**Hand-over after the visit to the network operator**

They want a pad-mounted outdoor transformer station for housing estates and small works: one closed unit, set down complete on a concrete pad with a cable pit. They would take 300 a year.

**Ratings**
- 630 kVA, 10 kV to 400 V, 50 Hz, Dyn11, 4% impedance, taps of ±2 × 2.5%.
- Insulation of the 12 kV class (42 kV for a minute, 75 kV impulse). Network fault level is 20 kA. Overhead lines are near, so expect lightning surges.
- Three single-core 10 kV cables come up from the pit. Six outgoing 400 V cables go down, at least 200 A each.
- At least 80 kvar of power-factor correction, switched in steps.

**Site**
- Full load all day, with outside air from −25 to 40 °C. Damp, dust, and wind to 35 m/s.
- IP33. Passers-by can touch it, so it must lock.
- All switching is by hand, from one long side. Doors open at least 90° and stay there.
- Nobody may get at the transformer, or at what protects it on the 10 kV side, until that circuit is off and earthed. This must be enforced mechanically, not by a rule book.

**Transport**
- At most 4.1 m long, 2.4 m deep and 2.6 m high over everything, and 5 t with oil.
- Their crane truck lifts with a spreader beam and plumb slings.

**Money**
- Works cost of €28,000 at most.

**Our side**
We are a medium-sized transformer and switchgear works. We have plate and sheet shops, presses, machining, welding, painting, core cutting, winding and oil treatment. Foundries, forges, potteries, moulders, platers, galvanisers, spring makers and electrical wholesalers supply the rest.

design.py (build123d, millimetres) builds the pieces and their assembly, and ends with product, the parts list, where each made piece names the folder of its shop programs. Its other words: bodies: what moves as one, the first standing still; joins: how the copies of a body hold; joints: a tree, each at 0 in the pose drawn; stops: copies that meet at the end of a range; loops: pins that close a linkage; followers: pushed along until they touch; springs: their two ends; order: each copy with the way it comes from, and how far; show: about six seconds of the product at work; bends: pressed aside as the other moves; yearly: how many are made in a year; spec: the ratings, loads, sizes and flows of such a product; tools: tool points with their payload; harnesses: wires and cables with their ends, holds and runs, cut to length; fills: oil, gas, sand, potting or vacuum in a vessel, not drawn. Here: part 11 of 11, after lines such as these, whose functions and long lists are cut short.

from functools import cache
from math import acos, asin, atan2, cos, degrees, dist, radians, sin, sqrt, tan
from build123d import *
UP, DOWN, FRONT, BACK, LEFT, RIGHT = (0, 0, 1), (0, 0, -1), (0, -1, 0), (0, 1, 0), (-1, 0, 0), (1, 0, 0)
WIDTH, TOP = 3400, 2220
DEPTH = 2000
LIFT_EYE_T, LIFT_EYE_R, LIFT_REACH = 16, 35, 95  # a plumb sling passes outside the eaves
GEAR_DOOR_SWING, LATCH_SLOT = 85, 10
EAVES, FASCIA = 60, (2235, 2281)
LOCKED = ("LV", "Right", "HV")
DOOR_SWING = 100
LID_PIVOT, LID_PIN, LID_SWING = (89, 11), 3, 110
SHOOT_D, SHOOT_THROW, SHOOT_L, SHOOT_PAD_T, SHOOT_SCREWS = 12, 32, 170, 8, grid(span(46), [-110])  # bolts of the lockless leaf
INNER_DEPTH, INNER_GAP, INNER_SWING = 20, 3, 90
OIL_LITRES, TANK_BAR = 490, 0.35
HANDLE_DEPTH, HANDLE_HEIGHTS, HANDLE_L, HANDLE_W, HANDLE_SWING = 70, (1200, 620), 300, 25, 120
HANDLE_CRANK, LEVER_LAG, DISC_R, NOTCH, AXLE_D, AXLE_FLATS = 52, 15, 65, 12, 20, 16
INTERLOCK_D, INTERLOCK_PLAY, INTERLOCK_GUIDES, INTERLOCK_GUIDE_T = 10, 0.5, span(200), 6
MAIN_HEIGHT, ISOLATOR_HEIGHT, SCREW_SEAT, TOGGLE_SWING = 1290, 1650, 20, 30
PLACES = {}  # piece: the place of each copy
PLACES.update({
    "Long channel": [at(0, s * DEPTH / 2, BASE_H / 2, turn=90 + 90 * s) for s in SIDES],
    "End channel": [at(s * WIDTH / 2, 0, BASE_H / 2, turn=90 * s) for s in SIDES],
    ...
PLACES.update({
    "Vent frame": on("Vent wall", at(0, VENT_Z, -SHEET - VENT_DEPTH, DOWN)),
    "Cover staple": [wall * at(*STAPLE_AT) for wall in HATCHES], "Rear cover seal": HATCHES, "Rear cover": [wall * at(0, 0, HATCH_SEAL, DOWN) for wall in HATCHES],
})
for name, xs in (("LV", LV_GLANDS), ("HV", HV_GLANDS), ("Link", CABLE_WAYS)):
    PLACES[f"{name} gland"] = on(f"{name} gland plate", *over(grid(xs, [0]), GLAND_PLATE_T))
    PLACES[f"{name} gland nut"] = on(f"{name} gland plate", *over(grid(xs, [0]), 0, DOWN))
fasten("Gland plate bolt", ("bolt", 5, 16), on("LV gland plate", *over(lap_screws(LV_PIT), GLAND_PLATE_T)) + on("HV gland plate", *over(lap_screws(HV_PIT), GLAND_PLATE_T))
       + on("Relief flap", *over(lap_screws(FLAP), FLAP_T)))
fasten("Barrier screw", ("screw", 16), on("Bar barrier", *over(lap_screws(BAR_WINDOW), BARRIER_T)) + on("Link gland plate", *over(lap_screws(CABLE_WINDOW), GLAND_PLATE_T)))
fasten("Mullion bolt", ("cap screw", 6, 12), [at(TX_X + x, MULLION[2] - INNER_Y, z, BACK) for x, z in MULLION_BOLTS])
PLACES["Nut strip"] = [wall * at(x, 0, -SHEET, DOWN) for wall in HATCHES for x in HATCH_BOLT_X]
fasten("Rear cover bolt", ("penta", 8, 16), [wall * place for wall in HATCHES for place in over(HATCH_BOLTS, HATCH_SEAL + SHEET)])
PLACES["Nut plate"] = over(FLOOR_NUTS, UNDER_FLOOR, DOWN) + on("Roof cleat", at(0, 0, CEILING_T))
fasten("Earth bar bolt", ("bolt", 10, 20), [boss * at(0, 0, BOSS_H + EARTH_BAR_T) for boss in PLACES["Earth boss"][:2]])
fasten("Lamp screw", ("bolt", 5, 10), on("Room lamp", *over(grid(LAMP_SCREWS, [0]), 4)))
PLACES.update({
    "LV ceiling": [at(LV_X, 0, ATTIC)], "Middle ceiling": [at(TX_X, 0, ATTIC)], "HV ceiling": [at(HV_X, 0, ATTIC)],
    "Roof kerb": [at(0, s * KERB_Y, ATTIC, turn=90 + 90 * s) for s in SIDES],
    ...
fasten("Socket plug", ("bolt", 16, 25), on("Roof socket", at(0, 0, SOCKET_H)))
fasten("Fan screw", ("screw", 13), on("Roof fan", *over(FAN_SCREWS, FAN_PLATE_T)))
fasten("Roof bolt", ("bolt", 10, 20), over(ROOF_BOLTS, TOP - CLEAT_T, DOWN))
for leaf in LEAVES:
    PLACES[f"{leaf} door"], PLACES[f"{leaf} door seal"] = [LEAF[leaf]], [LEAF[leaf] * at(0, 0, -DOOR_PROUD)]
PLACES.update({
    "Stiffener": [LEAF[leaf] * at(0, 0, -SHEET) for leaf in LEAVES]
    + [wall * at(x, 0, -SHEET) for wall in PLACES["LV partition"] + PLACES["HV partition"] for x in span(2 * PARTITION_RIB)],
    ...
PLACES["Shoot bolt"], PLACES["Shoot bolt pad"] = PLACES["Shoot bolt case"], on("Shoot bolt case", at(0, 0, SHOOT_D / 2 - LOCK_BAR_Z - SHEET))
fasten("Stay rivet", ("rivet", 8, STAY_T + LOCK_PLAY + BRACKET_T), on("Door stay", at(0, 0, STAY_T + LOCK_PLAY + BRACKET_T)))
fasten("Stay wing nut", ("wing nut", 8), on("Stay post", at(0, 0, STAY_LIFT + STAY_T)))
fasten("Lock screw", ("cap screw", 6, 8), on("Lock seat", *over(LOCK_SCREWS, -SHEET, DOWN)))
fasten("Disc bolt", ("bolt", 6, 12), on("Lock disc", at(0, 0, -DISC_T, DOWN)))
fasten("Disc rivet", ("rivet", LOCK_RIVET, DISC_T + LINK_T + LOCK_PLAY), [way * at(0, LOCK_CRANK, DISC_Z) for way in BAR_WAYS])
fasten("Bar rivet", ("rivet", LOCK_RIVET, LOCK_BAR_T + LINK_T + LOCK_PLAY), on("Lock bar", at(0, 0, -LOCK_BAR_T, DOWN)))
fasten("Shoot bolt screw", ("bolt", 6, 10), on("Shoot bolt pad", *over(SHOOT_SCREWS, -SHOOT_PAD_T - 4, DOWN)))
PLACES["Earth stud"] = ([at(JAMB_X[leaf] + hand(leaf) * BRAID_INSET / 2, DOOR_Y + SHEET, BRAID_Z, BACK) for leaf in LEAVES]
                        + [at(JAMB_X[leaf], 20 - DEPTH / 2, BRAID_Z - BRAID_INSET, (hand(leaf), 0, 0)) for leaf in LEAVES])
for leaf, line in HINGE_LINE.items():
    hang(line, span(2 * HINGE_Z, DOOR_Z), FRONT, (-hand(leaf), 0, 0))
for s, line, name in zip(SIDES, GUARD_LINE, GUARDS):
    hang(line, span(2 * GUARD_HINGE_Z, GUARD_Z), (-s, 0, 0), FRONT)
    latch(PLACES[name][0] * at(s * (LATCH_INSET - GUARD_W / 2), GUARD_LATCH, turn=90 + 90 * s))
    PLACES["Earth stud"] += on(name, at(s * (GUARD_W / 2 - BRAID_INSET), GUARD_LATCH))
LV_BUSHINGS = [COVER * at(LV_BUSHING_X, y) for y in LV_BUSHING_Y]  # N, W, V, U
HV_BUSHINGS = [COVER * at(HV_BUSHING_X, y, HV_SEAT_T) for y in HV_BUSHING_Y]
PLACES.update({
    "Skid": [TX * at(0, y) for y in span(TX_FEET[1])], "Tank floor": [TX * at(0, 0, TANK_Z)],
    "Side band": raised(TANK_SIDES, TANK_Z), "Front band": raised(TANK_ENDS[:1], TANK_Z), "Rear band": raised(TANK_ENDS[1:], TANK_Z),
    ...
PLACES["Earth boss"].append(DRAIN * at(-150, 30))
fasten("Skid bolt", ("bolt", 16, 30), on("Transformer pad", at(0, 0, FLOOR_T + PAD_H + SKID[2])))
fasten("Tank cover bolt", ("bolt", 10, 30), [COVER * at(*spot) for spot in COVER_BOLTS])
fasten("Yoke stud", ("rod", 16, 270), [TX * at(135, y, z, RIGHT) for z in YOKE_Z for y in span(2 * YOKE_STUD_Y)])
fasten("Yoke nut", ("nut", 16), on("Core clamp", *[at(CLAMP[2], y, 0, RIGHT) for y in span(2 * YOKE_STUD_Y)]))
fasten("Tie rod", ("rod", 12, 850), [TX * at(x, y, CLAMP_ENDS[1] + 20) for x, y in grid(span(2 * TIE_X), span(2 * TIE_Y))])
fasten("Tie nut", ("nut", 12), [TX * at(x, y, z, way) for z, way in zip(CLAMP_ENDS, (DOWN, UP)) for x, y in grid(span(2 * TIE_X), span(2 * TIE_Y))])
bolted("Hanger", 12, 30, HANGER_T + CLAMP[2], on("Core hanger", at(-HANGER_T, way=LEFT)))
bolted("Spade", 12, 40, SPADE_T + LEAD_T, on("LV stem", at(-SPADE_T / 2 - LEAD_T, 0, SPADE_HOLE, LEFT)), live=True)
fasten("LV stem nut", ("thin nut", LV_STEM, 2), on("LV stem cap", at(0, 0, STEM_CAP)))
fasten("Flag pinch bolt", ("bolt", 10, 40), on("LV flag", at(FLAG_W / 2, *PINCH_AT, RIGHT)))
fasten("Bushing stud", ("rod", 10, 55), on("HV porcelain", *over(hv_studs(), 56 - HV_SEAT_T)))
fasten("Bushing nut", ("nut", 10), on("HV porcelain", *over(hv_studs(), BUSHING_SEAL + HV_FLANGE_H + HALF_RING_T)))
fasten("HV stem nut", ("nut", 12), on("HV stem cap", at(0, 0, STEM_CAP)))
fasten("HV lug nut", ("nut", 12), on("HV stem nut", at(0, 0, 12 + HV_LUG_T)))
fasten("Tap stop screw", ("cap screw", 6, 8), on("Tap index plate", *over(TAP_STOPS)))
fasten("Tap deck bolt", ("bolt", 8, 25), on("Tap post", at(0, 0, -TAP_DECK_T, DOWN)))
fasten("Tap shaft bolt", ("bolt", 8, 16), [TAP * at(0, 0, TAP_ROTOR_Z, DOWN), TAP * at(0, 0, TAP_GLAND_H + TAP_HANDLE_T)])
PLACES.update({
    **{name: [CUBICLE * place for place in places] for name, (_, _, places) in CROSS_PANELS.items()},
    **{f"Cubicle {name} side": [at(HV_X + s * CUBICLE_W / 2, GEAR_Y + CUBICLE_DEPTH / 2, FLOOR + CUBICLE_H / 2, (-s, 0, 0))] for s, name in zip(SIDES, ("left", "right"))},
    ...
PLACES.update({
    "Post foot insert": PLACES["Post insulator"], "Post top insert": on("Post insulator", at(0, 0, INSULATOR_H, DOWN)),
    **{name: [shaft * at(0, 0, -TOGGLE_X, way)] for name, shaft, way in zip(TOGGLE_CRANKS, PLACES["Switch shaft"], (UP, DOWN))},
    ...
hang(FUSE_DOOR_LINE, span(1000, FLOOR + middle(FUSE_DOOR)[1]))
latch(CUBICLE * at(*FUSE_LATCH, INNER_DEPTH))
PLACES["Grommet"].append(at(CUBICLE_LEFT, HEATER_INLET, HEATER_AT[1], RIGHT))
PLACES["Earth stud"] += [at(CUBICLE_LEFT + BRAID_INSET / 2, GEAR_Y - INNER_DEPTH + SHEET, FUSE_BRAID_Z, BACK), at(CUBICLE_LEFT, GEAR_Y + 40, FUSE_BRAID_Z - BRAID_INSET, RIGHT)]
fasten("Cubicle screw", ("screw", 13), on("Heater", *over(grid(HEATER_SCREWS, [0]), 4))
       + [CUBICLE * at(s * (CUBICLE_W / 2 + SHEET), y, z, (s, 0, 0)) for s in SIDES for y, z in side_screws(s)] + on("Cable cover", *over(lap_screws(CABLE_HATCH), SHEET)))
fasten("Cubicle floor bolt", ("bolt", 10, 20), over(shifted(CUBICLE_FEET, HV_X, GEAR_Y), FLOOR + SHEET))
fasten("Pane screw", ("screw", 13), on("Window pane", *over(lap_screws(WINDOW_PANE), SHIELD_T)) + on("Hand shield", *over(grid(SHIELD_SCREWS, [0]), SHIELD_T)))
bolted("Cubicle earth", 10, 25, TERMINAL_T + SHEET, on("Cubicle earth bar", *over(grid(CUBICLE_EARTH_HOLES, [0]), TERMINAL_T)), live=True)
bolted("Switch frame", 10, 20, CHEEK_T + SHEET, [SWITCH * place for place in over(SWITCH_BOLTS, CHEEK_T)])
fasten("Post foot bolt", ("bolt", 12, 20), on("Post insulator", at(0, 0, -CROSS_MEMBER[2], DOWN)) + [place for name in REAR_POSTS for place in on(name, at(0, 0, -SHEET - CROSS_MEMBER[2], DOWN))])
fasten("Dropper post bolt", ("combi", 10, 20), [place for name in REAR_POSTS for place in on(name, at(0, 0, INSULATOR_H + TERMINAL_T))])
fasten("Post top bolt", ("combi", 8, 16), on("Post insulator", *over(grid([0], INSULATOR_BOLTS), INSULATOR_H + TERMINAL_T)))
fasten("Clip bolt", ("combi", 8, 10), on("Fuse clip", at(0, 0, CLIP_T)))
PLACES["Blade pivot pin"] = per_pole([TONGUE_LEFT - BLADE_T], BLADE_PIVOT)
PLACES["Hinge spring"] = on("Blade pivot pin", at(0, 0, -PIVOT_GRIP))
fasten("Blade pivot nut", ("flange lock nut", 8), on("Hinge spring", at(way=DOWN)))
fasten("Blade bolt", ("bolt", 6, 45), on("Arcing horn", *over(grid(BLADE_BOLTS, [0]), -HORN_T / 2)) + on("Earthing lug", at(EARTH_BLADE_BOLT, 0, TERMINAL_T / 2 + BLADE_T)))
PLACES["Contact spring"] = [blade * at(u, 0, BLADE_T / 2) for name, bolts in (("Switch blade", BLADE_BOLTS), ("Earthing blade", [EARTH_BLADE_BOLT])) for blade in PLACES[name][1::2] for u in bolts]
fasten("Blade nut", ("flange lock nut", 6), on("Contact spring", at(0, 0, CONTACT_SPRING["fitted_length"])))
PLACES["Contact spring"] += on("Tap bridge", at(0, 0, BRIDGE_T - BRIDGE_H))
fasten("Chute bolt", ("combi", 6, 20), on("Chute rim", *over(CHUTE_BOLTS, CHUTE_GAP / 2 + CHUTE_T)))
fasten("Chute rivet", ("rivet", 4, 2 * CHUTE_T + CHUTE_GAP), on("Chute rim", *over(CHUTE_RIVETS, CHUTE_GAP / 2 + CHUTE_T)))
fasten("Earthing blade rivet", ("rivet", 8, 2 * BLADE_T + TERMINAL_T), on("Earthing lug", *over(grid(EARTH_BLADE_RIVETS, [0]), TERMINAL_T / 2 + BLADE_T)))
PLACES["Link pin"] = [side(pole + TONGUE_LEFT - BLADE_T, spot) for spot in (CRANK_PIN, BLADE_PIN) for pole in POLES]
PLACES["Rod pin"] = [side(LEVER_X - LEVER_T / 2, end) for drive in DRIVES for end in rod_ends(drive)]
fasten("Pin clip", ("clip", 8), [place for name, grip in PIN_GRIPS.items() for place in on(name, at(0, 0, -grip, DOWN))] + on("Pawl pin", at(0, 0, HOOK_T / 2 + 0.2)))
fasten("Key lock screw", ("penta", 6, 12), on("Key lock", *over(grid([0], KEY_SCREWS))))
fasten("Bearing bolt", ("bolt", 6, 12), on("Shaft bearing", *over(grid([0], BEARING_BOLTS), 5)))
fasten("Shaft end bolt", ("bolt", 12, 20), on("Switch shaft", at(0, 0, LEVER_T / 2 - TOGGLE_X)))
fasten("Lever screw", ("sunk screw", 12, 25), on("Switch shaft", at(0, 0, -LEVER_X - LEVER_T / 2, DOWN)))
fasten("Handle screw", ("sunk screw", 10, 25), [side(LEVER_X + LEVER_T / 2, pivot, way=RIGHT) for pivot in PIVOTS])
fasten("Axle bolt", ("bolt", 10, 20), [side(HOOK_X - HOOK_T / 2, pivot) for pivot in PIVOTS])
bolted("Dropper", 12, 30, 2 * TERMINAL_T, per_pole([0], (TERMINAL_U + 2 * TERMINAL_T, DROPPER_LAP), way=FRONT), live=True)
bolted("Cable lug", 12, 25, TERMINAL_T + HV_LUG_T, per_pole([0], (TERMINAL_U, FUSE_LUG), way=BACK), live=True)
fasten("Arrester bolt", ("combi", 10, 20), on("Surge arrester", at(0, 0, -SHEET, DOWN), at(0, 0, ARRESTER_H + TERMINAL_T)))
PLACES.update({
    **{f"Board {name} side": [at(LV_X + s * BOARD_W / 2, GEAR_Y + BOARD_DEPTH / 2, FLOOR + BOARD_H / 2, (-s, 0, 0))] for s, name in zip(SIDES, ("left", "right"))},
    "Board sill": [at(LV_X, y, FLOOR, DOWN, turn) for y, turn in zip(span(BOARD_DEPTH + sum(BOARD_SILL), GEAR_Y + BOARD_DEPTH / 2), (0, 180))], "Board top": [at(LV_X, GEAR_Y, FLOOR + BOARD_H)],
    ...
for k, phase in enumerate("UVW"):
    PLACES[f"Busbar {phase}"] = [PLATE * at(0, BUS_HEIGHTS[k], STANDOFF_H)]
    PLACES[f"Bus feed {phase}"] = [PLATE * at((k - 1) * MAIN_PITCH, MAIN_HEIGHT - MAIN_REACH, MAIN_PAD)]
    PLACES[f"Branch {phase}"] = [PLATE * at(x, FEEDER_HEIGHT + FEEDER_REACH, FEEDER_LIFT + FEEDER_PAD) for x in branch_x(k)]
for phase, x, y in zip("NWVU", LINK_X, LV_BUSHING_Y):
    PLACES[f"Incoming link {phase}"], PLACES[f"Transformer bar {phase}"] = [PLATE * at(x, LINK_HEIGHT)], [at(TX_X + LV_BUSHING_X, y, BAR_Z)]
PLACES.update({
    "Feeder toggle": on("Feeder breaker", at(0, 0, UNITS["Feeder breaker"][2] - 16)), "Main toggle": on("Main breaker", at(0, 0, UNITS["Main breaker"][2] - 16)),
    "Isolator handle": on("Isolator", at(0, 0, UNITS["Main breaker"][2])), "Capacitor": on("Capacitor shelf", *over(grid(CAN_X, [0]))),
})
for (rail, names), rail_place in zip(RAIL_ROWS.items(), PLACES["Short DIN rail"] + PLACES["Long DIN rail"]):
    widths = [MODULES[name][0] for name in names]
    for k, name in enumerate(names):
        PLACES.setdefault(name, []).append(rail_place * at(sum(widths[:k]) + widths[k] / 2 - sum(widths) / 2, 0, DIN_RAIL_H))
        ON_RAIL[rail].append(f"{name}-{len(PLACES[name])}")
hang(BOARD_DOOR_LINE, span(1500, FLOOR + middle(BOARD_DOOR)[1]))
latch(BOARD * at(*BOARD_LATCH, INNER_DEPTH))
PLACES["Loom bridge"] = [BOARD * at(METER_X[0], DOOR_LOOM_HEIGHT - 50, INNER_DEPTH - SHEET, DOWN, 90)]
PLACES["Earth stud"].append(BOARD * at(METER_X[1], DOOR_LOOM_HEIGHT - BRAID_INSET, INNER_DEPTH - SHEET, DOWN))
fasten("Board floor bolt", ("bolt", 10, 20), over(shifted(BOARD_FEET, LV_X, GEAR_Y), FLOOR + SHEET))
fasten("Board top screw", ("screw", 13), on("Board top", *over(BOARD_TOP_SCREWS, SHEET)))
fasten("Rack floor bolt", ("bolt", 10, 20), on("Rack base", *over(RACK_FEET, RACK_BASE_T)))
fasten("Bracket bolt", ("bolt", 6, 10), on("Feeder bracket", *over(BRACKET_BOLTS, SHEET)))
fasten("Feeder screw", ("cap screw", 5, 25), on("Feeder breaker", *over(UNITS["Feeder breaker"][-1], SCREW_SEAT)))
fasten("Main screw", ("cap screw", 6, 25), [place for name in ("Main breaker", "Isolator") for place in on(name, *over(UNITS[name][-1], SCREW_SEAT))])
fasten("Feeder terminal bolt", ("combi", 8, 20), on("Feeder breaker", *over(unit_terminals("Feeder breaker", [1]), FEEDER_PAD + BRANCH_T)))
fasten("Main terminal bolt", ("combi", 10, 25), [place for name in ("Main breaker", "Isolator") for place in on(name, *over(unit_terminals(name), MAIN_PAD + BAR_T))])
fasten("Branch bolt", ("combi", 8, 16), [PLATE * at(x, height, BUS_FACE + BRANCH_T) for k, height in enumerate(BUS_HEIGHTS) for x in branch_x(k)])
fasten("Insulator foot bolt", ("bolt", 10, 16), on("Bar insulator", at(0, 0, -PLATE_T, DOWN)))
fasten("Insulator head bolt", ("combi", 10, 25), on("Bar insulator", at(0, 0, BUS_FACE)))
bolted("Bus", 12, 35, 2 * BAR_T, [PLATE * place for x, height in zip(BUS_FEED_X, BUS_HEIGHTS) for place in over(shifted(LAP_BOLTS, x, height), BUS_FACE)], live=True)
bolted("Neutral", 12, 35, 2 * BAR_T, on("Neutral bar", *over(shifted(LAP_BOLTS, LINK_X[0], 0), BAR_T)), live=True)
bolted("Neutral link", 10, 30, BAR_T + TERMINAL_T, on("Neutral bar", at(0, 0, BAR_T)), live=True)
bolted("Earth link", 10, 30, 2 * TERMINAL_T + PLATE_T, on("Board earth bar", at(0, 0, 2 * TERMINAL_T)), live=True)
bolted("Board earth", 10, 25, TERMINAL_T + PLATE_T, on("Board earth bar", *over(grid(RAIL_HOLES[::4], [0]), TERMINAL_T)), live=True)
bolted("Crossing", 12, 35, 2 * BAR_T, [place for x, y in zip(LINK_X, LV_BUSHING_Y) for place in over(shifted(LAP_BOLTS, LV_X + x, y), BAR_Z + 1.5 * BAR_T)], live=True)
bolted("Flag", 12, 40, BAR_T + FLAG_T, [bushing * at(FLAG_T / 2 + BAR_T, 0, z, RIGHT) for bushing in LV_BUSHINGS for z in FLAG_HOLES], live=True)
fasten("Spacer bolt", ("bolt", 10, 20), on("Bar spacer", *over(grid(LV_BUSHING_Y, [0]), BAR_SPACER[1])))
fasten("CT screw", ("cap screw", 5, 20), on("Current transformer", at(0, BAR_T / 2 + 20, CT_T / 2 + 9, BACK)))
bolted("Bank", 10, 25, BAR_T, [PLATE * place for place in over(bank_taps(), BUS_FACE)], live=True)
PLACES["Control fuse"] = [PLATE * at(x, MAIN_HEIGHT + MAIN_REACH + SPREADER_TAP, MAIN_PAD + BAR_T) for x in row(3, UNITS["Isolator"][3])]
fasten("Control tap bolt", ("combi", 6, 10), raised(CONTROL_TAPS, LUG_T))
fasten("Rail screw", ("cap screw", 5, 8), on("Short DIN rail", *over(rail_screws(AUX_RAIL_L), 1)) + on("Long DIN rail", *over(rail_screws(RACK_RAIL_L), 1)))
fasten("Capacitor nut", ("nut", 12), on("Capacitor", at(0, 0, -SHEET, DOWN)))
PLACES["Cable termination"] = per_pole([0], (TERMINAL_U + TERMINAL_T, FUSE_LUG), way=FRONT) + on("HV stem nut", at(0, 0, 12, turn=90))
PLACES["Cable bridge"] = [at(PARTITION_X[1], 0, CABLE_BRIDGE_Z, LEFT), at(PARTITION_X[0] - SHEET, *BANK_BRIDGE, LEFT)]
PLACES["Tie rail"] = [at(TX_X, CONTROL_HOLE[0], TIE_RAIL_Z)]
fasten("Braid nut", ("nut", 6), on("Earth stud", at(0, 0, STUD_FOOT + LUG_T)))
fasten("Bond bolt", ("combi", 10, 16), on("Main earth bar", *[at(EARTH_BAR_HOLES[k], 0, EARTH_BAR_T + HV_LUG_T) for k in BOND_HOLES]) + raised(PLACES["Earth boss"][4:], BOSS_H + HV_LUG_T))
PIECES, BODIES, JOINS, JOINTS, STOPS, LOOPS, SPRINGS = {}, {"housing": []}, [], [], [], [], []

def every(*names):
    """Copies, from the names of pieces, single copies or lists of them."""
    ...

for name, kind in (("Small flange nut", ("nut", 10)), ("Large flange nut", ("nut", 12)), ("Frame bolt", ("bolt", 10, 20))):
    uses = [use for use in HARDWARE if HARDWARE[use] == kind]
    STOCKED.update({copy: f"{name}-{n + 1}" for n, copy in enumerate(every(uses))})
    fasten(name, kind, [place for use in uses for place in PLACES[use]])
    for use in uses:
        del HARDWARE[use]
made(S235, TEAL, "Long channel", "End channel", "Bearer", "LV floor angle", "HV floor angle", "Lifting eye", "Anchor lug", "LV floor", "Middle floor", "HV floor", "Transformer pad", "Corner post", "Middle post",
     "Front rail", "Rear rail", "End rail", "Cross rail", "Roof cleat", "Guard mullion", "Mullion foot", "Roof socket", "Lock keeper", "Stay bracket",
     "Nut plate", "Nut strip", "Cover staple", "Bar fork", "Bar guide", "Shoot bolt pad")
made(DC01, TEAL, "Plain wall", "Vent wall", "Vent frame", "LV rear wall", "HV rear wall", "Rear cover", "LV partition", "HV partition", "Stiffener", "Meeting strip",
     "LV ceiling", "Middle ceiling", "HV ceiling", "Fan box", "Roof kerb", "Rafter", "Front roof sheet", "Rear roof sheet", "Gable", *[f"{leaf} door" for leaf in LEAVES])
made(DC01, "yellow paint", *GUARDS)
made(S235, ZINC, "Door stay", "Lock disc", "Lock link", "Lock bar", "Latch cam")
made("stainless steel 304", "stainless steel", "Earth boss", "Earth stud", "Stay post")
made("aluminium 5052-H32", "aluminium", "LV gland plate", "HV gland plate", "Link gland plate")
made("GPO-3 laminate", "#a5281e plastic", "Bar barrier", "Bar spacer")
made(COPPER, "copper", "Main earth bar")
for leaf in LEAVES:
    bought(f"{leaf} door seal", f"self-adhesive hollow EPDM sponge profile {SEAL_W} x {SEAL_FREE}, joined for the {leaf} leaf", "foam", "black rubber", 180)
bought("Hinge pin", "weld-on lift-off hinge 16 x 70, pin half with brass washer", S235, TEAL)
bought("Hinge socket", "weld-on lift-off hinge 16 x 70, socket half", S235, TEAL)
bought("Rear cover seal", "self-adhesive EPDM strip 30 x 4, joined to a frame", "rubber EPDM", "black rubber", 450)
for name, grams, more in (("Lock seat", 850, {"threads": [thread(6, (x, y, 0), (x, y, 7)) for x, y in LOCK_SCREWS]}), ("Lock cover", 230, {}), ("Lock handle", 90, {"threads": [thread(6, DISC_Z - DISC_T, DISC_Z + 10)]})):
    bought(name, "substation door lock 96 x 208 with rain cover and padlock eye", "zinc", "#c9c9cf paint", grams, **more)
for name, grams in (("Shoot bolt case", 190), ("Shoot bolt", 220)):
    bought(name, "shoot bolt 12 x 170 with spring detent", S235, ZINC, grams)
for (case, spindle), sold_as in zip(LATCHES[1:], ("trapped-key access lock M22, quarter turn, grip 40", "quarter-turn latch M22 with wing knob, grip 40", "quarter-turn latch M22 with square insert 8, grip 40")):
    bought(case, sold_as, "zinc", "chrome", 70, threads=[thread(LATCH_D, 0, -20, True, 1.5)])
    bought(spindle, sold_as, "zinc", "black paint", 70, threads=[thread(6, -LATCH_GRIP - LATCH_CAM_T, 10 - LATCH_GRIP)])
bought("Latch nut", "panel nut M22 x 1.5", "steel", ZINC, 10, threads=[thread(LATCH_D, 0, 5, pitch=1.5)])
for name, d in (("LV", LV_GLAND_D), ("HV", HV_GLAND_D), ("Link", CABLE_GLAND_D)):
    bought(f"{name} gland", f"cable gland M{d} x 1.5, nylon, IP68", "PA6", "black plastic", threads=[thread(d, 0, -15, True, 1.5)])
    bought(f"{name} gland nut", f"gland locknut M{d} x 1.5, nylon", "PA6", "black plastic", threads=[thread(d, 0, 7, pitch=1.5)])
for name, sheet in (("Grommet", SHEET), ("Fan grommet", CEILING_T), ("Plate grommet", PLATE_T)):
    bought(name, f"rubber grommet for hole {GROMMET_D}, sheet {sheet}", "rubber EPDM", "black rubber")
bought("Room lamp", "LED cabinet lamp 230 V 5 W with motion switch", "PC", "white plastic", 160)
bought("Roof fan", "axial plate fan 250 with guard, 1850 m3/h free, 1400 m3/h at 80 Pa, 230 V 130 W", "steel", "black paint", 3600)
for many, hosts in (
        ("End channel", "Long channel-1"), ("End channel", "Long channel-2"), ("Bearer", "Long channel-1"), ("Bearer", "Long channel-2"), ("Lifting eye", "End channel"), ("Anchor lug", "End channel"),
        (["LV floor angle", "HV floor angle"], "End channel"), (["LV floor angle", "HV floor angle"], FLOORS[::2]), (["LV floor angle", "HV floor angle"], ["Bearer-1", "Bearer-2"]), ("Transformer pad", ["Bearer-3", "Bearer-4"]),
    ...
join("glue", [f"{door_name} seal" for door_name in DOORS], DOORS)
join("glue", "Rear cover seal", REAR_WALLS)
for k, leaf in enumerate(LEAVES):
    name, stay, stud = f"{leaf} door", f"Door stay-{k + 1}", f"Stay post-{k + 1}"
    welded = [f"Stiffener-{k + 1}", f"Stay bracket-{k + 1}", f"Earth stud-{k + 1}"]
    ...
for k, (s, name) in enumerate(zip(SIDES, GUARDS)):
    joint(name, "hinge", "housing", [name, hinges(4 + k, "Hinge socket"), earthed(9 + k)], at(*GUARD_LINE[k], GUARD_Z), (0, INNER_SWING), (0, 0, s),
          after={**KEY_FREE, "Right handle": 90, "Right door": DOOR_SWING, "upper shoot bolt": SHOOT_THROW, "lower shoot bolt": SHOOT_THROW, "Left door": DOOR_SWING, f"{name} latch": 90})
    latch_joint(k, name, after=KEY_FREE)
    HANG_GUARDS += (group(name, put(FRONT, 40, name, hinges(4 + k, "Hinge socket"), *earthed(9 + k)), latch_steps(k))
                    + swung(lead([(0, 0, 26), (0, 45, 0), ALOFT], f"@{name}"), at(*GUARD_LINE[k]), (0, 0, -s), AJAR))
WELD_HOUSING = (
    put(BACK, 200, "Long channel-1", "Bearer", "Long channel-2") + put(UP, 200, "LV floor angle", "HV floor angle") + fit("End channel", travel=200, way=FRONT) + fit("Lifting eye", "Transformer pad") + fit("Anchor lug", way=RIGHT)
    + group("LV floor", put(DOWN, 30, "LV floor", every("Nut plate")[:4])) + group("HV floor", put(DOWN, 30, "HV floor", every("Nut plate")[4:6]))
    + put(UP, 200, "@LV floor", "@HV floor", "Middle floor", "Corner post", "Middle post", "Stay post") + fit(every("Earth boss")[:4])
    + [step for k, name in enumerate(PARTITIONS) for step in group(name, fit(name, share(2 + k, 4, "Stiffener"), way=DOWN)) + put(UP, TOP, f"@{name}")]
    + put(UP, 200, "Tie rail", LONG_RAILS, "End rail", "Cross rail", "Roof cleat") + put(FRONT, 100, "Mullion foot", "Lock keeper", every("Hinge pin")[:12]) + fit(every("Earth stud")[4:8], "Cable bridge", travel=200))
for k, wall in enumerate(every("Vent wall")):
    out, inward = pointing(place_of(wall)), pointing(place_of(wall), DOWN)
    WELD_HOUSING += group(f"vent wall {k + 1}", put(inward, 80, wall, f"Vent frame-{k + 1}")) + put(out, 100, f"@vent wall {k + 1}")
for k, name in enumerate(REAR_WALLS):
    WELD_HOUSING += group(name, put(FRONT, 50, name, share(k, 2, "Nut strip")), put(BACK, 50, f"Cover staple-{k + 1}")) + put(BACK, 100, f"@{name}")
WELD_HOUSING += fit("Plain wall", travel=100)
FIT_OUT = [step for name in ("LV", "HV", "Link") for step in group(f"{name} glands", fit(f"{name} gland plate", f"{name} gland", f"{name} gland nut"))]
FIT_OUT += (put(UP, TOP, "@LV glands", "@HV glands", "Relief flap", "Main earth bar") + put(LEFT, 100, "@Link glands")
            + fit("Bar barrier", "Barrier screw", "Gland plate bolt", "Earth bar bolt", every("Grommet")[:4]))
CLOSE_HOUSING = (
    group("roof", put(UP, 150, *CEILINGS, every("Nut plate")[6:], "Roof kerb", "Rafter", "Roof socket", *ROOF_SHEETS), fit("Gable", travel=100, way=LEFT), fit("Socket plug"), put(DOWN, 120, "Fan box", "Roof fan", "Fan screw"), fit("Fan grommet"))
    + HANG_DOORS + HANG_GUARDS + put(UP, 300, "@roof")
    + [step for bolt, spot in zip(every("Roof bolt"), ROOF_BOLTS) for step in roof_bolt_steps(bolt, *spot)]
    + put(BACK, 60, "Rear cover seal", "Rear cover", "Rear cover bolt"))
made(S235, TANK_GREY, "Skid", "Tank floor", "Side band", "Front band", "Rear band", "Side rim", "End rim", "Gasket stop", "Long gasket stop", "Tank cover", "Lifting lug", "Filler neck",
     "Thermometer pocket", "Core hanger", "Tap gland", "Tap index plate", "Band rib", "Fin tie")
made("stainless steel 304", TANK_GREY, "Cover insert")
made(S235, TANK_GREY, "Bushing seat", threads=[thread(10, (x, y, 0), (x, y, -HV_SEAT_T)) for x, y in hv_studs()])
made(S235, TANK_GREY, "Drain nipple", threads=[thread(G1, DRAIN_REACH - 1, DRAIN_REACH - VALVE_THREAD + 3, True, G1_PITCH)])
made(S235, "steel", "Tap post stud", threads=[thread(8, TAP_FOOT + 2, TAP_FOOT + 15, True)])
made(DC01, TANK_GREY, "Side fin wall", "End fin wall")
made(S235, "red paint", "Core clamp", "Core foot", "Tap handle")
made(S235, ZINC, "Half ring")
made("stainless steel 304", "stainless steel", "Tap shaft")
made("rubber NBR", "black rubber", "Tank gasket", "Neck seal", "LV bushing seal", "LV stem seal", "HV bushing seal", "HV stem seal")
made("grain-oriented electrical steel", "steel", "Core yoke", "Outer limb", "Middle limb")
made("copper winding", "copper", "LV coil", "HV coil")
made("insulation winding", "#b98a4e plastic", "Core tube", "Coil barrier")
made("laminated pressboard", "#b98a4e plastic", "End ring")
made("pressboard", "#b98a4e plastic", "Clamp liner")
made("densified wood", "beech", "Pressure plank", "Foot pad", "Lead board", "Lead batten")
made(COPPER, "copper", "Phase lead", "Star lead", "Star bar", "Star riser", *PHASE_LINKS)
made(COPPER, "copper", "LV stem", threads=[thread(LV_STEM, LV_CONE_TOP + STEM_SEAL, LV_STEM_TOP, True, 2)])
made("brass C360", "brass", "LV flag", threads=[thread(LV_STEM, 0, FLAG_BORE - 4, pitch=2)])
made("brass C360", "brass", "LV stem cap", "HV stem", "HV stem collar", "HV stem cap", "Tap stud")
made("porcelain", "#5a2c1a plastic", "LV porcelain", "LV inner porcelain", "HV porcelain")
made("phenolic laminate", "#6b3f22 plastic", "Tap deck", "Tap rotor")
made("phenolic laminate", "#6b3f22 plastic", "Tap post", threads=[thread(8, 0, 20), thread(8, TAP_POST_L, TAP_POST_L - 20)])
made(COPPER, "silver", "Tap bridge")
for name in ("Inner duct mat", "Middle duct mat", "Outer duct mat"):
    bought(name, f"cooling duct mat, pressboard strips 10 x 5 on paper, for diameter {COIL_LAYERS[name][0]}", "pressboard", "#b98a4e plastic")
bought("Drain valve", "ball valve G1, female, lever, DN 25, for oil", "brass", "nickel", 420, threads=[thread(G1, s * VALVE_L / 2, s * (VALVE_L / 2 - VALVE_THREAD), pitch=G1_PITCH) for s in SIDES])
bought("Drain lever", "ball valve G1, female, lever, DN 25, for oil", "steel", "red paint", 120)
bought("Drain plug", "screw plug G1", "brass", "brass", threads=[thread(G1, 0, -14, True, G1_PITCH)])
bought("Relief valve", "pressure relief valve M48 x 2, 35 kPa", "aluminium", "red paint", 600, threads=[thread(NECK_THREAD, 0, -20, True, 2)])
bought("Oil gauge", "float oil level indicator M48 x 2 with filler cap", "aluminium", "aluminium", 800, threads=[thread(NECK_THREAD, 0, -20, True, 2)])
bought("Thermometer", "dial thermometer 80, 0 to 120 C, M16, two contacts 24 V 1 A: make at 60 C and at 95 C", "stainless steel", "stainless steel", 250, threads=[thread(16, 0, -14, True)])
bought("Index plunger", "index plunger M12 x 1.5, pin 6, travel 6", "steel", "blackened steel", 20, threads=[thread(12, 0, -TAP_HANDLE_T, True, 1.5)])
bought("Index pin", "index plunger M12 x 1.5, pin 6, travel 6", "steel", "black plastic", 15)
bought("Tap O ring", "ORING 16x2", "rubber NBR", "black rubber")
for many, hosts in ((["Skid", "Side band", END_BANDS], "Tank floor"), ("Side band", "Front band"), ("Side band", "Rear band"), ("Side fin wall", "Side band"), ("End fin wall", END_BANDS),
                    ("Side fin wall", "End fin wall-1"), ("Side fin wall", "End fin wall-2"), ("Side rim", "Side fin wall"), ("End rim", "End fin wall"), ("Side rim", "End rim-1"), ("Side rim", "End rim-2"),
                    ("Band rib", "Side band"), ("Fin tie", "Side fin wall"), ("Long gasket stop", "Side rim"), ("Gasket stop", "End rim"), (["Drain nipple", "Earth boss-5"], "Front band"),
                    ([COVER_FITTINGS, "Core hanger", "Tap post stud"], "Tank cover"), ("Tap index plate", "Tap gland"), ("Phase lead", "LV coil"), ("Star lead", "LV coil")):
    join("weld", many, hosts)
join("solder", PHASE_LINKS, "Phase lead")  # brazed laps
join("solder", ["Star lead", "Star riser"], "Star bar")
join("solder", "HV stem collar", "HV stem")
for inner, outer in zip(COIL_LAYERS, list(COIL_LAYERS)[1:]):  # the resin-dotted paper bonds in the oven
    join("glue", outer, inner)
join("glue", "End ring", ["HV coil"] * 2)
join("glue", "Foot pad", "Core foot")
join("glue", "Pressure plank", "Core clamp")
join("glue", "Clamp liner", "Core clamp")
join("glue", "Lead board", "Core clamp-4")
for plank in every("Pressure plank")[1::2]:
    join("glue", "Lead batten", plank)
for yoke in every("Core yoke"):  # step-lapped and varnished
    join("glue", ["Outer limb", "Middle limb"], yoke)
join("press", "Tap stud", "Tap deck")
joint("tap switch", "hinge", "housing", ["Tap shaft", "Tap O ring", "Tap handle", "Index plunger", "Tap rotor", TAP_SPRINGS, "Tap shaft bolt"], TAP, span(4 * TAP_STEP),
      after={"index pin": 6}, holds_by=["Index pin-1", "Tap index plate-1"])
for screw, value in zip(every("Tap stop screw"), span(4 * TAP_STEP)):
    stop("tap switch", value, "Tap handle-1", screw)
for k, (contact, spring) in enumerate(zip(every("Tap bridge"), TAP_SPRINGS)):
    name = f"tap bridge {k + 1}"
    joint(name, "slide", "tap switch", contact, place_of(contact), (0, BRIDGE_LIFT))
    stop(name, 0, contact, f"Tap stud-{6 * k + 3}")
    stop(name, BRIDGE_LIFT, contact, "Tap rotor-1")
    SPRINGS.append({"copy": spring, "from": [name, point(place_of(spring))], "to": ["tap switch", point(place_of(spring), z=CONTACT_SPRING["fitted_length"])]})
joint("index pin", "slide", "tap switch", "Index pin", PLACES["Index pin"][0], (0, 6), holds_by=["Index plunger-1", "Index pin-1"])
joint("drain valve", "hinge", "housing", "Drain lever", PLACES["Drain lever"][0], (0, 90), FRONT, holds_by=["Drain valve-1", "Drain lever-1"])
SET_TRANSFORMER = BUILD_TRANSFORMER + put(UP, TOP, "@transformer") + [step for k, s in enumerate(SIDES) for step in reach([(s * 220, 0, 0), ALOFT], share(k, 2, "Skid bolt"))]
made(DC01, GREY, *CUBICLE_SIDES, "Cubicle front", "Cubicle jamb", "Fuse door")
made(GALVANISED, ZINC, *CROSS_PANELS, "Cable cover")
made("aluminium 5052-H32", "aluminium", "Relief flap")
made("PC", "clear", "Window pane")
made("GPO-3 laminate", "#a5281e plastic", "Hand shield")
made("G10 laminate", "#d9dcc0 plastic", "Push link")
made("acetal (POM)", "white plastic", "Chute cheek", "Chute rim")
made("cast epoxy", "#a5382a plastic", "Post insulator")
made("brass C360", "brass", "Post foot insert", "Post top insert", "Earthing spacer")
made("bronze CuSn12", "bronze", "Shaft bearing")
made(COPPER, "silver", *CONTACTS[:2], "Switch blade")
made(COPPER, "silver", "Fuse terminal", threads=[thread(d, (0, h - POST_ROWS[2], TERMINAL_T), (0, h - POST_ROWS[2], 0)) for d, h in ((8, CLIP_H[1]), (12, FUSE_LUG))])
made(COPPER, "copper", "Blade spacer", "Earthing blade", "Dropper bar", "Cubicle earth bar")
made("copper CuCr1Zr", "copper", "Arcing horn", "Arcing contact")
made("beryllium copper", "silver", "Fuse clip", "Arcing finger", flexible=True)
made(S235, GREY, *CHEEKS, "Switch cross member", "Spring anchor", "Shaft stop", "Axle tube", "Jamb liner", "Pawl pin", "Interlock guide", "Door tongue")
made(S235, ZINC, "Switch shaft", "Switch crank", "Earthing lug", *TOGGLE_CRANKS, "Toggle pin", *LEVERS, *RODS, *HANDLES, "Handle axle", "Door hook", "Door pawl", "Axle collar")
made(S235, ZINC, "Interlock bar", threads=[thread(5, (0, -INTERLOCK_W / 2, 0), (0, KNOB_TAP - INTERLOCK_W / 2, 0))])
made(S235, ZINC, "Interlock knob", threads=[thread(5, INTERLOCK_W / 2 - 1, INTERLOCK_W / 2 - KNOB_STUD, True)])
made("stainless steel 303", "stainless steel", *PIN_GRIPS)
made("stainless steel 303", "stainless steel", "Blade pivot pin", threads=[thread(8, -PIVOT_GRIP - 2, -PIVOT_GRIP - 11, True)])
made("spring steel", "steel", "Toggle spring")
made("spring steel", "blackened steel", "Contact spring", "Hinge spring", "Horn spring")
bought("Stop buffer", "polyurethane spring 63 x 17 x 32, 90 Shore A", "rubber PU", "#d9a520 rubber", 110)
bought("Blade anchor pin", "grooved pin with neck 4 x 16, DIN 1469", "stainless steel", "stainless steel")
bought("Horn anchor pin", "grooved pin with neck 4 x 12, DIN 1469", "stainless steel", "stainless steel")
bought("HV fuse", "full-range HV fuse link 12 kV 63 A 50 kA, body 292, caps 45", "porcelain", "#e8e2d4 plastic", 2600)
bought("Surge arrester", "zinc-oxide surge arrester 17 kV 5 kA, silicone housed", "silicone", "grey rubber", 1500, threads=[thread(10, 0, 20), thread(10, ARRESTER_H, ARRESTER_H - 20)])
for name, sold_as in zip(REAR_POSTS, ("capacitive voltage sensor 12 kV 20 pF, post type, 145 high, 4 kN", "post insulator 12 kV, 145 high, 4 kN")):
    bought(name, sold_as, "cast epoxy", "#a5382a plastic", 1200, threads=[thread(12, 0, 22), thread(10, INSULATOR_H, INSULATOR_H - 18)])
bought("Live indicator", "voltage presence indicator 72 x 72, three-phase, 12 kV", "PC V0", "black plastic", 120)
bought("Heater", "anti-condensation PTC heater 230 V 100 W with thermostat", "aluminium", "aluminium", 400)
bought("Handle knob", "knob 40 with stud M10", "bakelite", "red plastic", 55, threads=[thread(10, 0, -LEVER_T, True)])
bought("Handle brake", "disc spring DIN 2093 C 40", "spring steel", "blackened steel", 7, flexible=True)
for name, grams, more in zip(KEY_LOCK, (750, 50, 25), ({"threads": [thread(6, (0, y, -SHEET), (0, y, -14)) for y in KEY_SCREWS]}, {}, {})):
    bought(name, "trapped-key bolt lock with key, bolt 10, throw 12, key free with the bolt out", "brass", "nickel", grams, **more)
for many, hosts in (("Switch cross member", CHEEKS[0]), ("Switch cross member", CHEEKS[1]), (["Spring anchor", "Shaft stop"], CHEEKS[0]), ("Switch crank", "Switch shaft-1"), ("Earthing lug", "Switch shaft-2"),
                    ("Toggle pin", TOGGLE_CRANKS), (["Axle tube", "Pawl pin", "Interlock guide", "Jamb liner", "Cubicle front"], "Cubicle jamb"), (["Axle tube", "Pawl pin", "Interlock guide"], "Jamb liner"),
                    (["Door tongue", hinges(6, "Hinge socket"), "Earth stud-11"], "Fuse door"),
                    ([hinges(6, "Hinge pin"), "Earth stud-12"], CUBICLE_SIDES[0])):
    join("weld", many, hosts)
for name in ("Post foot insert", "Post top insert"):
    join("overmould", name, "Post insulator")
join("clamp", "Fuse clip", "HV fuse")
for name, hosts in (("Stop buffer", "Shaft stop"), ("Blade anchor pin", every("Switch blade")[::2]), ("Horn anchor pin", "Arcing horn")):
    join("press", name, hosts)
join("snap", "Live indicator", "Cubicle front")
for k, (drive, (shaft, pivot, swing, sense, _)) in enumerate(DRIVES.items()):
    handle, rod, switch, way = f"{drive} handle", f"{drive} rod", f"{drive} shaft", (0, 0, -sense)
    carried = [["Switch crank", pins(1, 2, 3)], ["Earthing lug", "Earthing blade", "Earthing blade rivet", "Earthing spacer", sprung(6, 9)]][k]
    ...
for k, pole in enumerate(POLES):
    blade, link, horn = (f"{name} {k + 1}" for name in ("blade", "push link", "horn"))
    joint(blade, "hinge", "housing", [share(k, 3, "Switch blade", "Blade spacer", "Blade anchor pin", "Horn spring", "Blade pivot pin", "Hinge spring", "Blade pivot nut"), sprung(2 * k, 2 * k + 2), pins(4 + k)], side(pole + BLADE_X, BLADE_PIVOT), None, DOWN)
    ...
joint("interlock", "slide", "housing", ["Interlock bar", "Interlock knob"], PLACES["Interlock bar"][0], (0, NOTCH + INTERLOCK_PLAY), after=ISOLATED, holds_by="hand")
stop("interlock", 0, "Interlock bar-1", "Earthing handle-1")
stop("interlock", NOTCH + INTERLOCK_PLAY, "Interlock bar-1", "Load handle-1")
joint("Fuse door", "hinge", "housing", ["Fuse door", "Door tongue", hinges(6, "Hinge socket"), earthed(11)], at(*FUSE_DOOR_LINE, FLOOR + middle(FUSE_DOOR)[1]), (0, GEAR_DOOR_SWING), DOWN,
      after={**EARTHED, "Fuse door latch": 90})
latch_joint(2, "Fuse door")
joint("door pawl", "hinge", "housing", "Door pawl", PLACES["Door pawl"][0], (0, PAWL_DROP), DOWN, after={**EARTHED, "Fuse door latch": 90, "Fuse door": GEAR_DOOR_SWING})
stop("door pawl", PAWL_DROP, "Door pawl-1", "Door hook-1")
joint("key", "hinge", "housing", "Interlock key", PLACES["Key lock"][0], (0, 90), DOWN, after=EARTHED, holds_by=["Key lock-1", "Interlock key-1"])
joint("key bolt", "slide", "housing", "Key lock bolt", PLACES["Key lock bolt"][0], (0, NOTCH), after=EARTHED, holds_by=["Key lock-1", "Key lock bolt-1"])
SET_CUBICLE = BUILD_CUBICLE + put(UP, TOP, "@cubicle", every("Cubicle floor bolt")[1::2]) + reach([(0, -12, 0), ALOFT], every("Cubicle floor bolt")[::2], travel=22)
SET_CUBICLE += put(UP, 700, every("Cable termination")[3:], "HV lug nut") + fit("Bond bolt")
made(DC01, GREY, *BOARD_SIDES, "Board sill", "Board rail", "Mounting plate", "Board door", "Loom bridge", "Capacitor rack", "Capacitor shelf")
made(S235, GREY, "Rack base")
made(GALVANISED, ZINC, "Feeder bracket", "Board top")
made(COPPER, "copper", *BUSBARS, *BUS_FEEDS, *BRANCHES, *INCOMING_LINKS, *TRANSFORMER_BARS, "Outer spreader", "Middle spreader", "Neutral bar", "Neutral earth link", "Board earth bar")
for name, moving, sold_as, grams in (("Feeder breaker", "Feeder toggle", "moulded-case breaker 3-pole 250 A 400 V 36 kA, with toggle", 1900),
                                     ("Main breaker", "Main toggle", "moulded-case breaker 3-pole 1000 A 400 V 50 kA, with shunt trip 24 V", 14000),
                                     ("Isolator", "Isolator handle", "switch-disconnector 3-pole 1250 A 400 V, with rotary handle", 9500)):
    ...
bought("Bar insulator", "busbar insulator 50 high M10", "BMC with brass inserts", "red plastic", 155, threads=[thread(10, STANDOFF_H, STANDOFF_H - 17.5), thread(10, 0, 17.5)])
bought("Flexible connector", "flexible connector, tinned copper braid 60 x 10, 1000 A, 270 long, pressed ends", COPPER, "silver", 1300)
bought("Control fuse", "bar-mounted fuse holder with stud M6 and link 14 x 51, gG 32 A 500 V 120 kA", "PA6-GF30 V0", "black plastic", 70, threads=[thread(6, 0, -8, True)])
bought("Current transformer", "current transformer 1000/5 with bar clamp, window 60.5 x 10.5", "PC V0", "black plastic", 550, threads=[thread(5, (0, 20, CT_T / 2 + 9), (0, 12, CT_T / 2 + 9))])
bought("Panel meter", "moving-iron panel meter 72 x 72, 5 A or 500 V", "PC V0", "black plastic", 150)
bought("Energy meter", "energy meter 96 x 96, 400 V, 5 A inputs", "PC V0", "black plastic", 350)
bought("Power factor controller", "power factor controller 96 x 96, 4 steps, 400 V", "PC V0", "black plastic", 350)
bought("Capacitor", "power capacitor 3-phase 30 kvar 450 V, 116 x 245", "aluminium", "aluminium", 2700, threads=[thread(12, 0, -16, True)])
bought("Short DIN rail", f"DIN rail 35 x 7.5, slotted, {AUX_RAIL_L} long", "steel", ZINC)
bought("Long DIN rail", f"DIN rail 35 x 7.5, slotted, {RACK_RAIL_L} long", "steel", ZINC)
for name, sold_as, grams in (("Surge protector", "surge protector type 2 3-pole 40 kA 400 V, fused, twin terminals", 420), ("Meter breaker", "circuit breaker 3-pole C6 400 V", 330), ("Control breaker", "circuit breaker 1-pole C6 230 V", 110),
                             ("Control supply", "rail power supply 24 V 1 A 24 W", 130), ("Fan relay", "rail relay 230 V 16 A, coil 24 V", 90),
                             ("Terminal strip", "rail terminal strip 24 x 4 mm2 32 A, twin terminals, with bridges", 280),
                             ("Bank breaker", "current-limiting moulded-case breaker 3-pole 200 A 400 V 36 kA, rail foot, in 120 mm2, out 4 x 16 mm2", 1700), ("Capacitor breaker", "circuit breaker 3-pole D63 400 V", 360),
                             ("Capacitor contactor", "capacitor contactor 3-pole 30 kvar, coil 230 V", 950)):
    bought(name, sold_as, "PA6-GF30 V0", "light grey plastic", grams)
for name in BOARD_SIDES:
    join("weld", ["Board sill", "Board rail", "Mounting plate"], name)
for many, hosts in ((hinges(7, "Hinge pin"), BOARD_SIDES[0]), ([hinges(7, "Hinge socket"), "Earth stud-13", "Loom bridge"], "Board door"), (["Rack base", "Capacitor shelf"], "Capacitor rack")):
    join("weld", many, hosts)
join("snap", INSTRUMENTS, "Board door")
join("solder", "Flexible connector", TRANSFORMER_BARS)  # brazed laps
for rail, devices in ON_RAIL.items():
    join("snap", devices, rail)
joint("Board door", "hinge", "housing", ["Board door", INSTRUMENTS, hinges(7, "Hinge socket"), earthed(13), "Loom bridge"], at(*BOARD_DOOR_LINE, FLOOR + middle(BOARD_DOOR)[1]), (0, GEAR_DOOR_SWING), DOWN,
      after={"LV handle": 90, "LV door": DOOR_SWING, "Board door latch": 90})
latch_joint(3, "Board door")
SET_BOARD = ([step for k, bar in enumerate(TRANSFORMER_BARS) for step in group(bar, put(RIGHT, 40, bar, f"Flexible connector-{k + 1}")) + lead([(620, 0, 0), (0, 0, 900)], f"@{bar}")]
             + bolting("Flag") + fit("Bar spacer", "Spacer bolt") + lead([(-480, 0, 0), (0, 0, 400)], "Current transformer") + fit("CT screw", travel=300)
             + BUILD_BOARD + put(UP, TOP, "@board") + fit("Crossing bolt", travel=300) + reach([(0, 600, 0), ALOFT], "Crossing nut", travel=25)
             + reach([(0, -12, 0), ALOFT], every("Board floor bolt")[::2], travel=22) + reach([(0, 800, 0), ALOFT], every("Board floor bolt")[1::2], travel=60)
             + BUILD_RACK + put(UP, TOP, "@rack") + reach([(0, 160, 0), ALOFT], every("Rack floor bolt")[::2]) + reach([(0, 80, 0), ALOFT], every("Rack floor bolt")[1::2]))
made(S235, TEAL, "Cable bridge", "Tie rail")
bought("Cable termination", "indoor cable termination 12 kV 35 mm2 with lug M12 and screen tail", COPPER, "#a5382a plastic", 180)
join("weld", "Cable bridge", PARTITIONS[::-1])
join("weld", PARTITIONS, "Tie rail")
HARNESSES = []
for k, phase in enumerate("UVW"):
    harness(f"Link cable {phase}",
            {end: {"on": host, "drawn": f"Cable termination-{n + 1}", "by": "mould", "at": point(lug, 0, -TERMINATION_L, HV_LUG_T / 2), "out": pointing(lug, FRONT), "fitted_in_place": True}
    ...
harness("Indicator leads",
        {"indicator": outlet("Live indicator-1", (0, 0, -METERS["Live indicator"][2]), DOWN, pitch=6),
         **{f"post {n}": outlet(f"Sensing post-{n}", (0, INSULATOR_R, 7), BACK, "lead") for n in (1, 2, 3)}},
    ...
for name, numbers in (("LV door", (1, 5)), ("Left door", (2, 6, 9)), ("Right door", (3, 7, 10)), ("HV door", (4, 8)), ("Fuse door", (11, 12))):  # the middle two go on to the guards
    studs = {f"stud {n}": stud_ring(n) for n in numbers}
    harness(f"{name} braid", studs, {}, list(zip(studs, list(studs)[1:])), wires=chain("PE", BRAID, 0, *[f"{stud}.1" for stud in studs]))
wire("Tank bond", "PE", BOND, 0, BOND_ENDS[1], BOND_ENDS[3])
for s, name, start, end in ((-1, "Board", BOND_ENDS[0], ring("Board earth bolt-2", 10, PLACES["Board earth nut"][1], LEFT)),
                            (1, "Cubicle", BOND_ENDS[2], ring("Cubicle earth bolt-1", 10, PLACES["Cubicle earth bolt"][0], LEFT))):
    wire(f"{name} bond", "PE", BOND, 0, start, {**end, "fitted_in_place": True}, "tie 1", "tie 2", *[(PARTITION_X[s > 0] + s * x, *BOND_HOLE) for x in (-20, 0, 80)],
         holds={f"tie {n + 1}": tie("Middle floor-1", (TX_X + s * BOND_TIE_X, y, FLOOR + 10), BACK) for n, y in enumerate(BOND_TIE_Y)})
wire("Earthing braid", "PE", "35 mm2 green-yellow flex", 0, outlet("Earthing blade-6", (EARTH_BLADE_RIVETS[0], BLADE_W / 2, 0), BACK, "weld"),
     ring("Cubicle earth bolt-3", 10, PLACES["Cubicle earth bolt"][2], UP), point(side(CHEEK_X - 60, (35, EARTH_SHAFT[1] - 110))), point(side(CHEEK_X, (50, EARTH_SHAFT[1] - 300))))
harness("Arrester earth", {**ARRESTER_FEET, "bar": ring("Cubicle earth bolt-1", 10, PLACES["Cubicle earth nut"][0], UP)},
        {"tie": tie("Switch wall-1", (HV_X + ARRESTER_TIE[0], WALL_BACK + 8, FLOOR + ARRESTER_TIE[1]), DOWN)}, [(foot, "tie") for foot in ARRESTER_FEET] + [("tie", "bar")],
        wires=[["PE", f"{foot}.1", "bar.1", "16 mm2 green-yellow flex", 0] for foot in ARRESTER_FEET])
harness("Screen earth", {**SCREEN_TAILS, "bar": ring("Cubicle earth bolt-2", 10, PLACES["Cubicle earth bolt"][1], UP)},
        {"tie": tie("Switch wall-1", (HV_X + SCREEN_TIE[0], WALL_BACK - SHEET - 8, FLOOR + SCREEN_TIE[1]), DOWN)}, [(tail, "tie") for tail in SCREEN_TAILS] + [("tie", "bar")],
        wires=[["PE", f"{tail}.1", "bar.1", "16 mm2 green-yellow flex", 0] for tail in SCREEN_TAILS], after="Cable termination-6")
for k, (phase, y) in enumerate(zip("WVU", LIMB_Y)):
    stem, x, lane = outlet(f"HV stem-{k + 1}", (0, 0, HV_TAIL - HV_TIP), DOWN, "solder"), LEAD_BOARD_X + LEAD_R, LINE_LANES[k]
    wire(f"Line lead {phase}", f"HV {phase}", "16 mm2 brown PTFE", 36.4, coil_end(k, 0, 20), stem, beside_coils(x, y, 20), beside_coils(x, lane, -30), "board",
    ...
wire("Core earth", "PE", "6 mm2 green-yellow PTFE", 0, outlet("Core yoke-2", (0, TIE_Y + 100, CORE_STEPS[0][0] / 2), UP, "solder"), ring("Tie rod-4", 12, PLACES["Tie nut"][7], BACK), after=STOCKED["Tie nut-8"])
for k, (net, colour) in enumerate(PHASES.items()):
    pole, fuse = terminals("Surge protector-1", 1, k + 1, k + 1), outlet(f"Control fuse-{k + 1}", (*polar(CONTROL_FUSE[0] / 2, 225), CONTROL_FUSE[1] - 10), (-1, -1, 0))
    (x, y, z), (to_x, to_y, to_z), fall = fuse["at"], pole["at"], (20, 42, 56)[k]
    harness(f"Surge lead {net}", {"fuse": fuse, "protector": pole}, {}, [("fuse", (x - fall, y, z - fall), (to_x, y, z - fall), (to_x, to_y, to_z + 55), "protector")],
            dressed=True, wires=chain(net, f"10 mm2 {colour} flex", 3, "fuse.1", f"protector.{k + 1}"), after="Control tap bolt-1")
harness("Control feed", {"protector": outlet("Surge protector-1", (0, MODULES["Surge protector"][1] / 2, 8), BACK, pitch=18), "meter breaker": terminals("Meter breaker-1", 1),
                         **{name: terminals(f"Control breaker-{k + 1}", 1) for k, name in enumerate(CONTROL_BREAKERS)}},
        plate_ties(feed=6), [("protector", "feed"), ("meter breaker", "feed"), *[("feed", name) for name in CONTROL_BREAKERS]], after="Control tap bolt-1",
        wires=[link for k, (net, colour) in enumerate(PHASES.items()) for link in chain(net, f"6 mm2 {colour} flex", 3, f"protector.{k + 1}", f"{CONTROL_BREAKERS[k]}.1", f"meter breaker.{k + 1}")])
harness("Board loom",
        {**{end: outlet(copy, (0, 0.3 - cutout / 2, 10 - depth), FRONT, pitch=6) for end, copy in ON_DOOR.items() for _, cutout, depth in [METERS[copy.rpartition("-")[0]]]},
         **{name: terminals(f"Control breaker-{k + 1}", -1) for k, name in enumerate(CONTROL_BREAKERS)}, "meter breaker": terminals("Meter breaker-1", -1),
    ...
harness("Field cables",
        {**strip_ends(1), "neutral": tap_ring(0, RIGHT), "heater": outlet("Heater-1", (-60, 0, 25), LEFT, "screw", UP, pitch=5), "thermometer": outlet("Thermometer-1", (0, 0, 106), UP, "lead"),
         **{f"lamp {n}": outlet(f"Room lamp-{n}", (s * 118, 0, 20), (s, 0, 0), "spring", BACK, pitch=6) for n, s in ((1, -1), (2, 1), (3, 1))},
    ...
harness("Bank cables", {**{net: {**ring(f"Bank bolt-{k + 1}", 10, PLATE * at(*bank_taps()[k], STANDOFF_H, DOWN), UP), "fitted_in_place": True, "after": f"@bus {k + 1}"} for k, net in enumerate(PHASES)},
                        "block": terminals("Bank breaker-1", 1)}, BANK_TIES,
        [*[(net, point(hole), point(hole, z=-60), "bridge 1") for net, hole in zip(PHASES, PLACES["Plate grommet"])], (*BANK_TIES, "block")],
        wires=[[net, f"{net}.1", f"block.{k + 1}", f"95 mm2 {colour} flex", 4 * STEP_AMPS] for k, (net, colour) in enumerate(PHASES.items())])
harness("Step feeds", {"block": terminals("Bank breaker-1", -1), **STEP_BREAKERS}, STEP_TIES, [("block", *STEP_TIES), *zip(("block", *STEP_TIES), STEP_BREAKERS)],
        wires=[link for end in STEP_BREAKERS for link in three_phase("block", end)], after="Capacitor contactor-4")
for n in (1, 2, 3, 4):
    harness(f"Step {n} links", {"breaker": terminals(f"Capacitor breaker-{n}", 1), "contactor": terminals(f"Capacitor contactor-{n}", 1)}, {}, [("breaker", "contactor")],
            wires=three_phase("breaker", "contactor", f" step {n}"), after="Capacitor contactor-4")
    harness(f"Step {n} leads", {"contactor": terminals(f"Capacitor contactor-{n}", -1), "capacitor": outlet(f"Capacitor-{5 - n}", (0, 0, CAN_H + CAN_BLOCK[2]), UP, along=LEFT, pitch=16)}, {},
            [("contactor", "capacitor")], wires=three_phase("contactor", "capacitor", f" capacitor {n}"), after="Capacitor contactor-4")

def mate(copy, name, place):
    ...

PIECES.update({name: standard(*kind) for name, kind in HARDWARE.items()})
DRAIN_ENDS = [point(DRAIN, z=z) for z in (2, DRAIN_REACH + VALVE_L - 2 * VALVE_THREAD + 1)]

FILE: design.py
product = {
    "name": "Outdoor box substation 630 kVA, 10/0.4 kV",
    "yearly": 300,
    "pieces": PIECES,
    "bodies": BODIES,
    "joins": JOINS,
    "joints": JOINTS,
    "stops": STOPS,
    "loops": LOOPS,
    "springs": SPRINGS,
    "followers": [{"joint": "door pawl", "between": ["Door pawl-1", "Fuse door-1"], "toward": 1}],
    "bends": [[finger, f"Arcing horn-{k // 2 + 1}"] for k, finger in enumerate(every("Arcing finger"))],
    "harnesses": HARNESSES,
    "fills": [{"in": "Tank floor-1", "of": "mineral oil", "litres": OIL_LITRES}],
    "order": WELD_HOUSING + FIT_OUT + SET_TRANSFORMER + SET_BOARD + SET_CUBICLE + CLOSE_HOUSING,
    "show": [
        {"move": {f"{leaf} lock cover": LID_SWING for leaf in LOCKED}, "seconds": 0.5},
        {"move": {f"{leaf} handle": 90 for leaf in LOCKED}, "seconds": 0.5},
        {"move": {f"{leaf} door": DOOR_SWING for leaf in LOCKED}, "seconds": 1.2},
        {"move": {"upper shoot bolt": SHOOT_THROW, "lower shoot bolt": SHOOT_THROW, "Board door latch": 90, "Load handle": HANDLE_SWING}, "seconds": 0.8},
        {"move": {"Left door": DOOR_SWING, "Board door": GEAR_DOOR_SWING, "interlock": NOTCH + INTERLOCK_PLAY}, "seconds": 1},
        {"move": {"Main breaker": TOGGLE_SWING, "Earthing handle": HANDLE_SWING, "Fuse door latch": 90}, "seconds": 0.8},
        {"move": {"key": 90, "key bolt": NOTCH}, "seconds": 0.3},
        {"move": {"Right guard latch": 90}, "seconds": 0.3},
        {"move": {"Fuse door": GEAR_DOOR_SWING, "Right guard": INNER_SWING}, "seconds": 0.9}],
    "spec": {
        "volts": 10000, "amps": 36.4, "hz": 50, "ka": 20, "bil_kv": 75, "watts_lost": 7000, "cooling": "ONAN", "ip": "IP33",
        "grams": 4200000,
        "size": [WIDTH + 2 * (LIFT_REACH + LIFT_EYE_R), DEPTH + 2 * EAVES, None],
        "swap": {"pull": list(FRONT), "grip": "HV fuse-1", "release": "Fuse door latch", "live": False, "tools": False},
        "mates": [
            mate("Fuse clip-1", "HV clips 292", PLACES["HV fuse"][0]), ["HV fuse-1", "HV fuse 292"],
            ["Short DIN rail-1", "DIN rail"], ["Control breaker-1", "DIN foot"], ["Flexible connector-4", "bar end 60"], ["Cable termination-1", "lug M12"],
            mate("Cover insert-1", "tank hole 1/1250", LV_BUSHINGS[1]), mate("LV stem-2", "bushing 1/1250", LV_BUSHINGS[1]),
            mate("Bushing seat-2", "tank hole 24/250", HV_BUSHINGS[1]), mate("HV porcelain-2", "bushing 24/250", HV_BUSHINGS[1]),
            mate("LV gland plate-1", "gland hole M63", PLACES["LV gland"][0]), mate("HV gland plate-1", "gland hole M50", PLACES["HV gland"][0]),
            mate("Board door-1", "cutout 96", PLACES["Energy meter"][0]), mate("Board door-1", "cutout 72", PLACES["Panel meter"][0])],
        "flows": [{"of": "oil", "bar": TANK_BAR, "in": DRAIN_ENDS[0], "out": DRAIN_ENDS[1], "open": {"drain valve": 90}, "shut": {"drain valve": 0}, "bore": 20}],
        "loads": [{"in": "Tank floor-1", "bar": TANK_BAR}]},
}
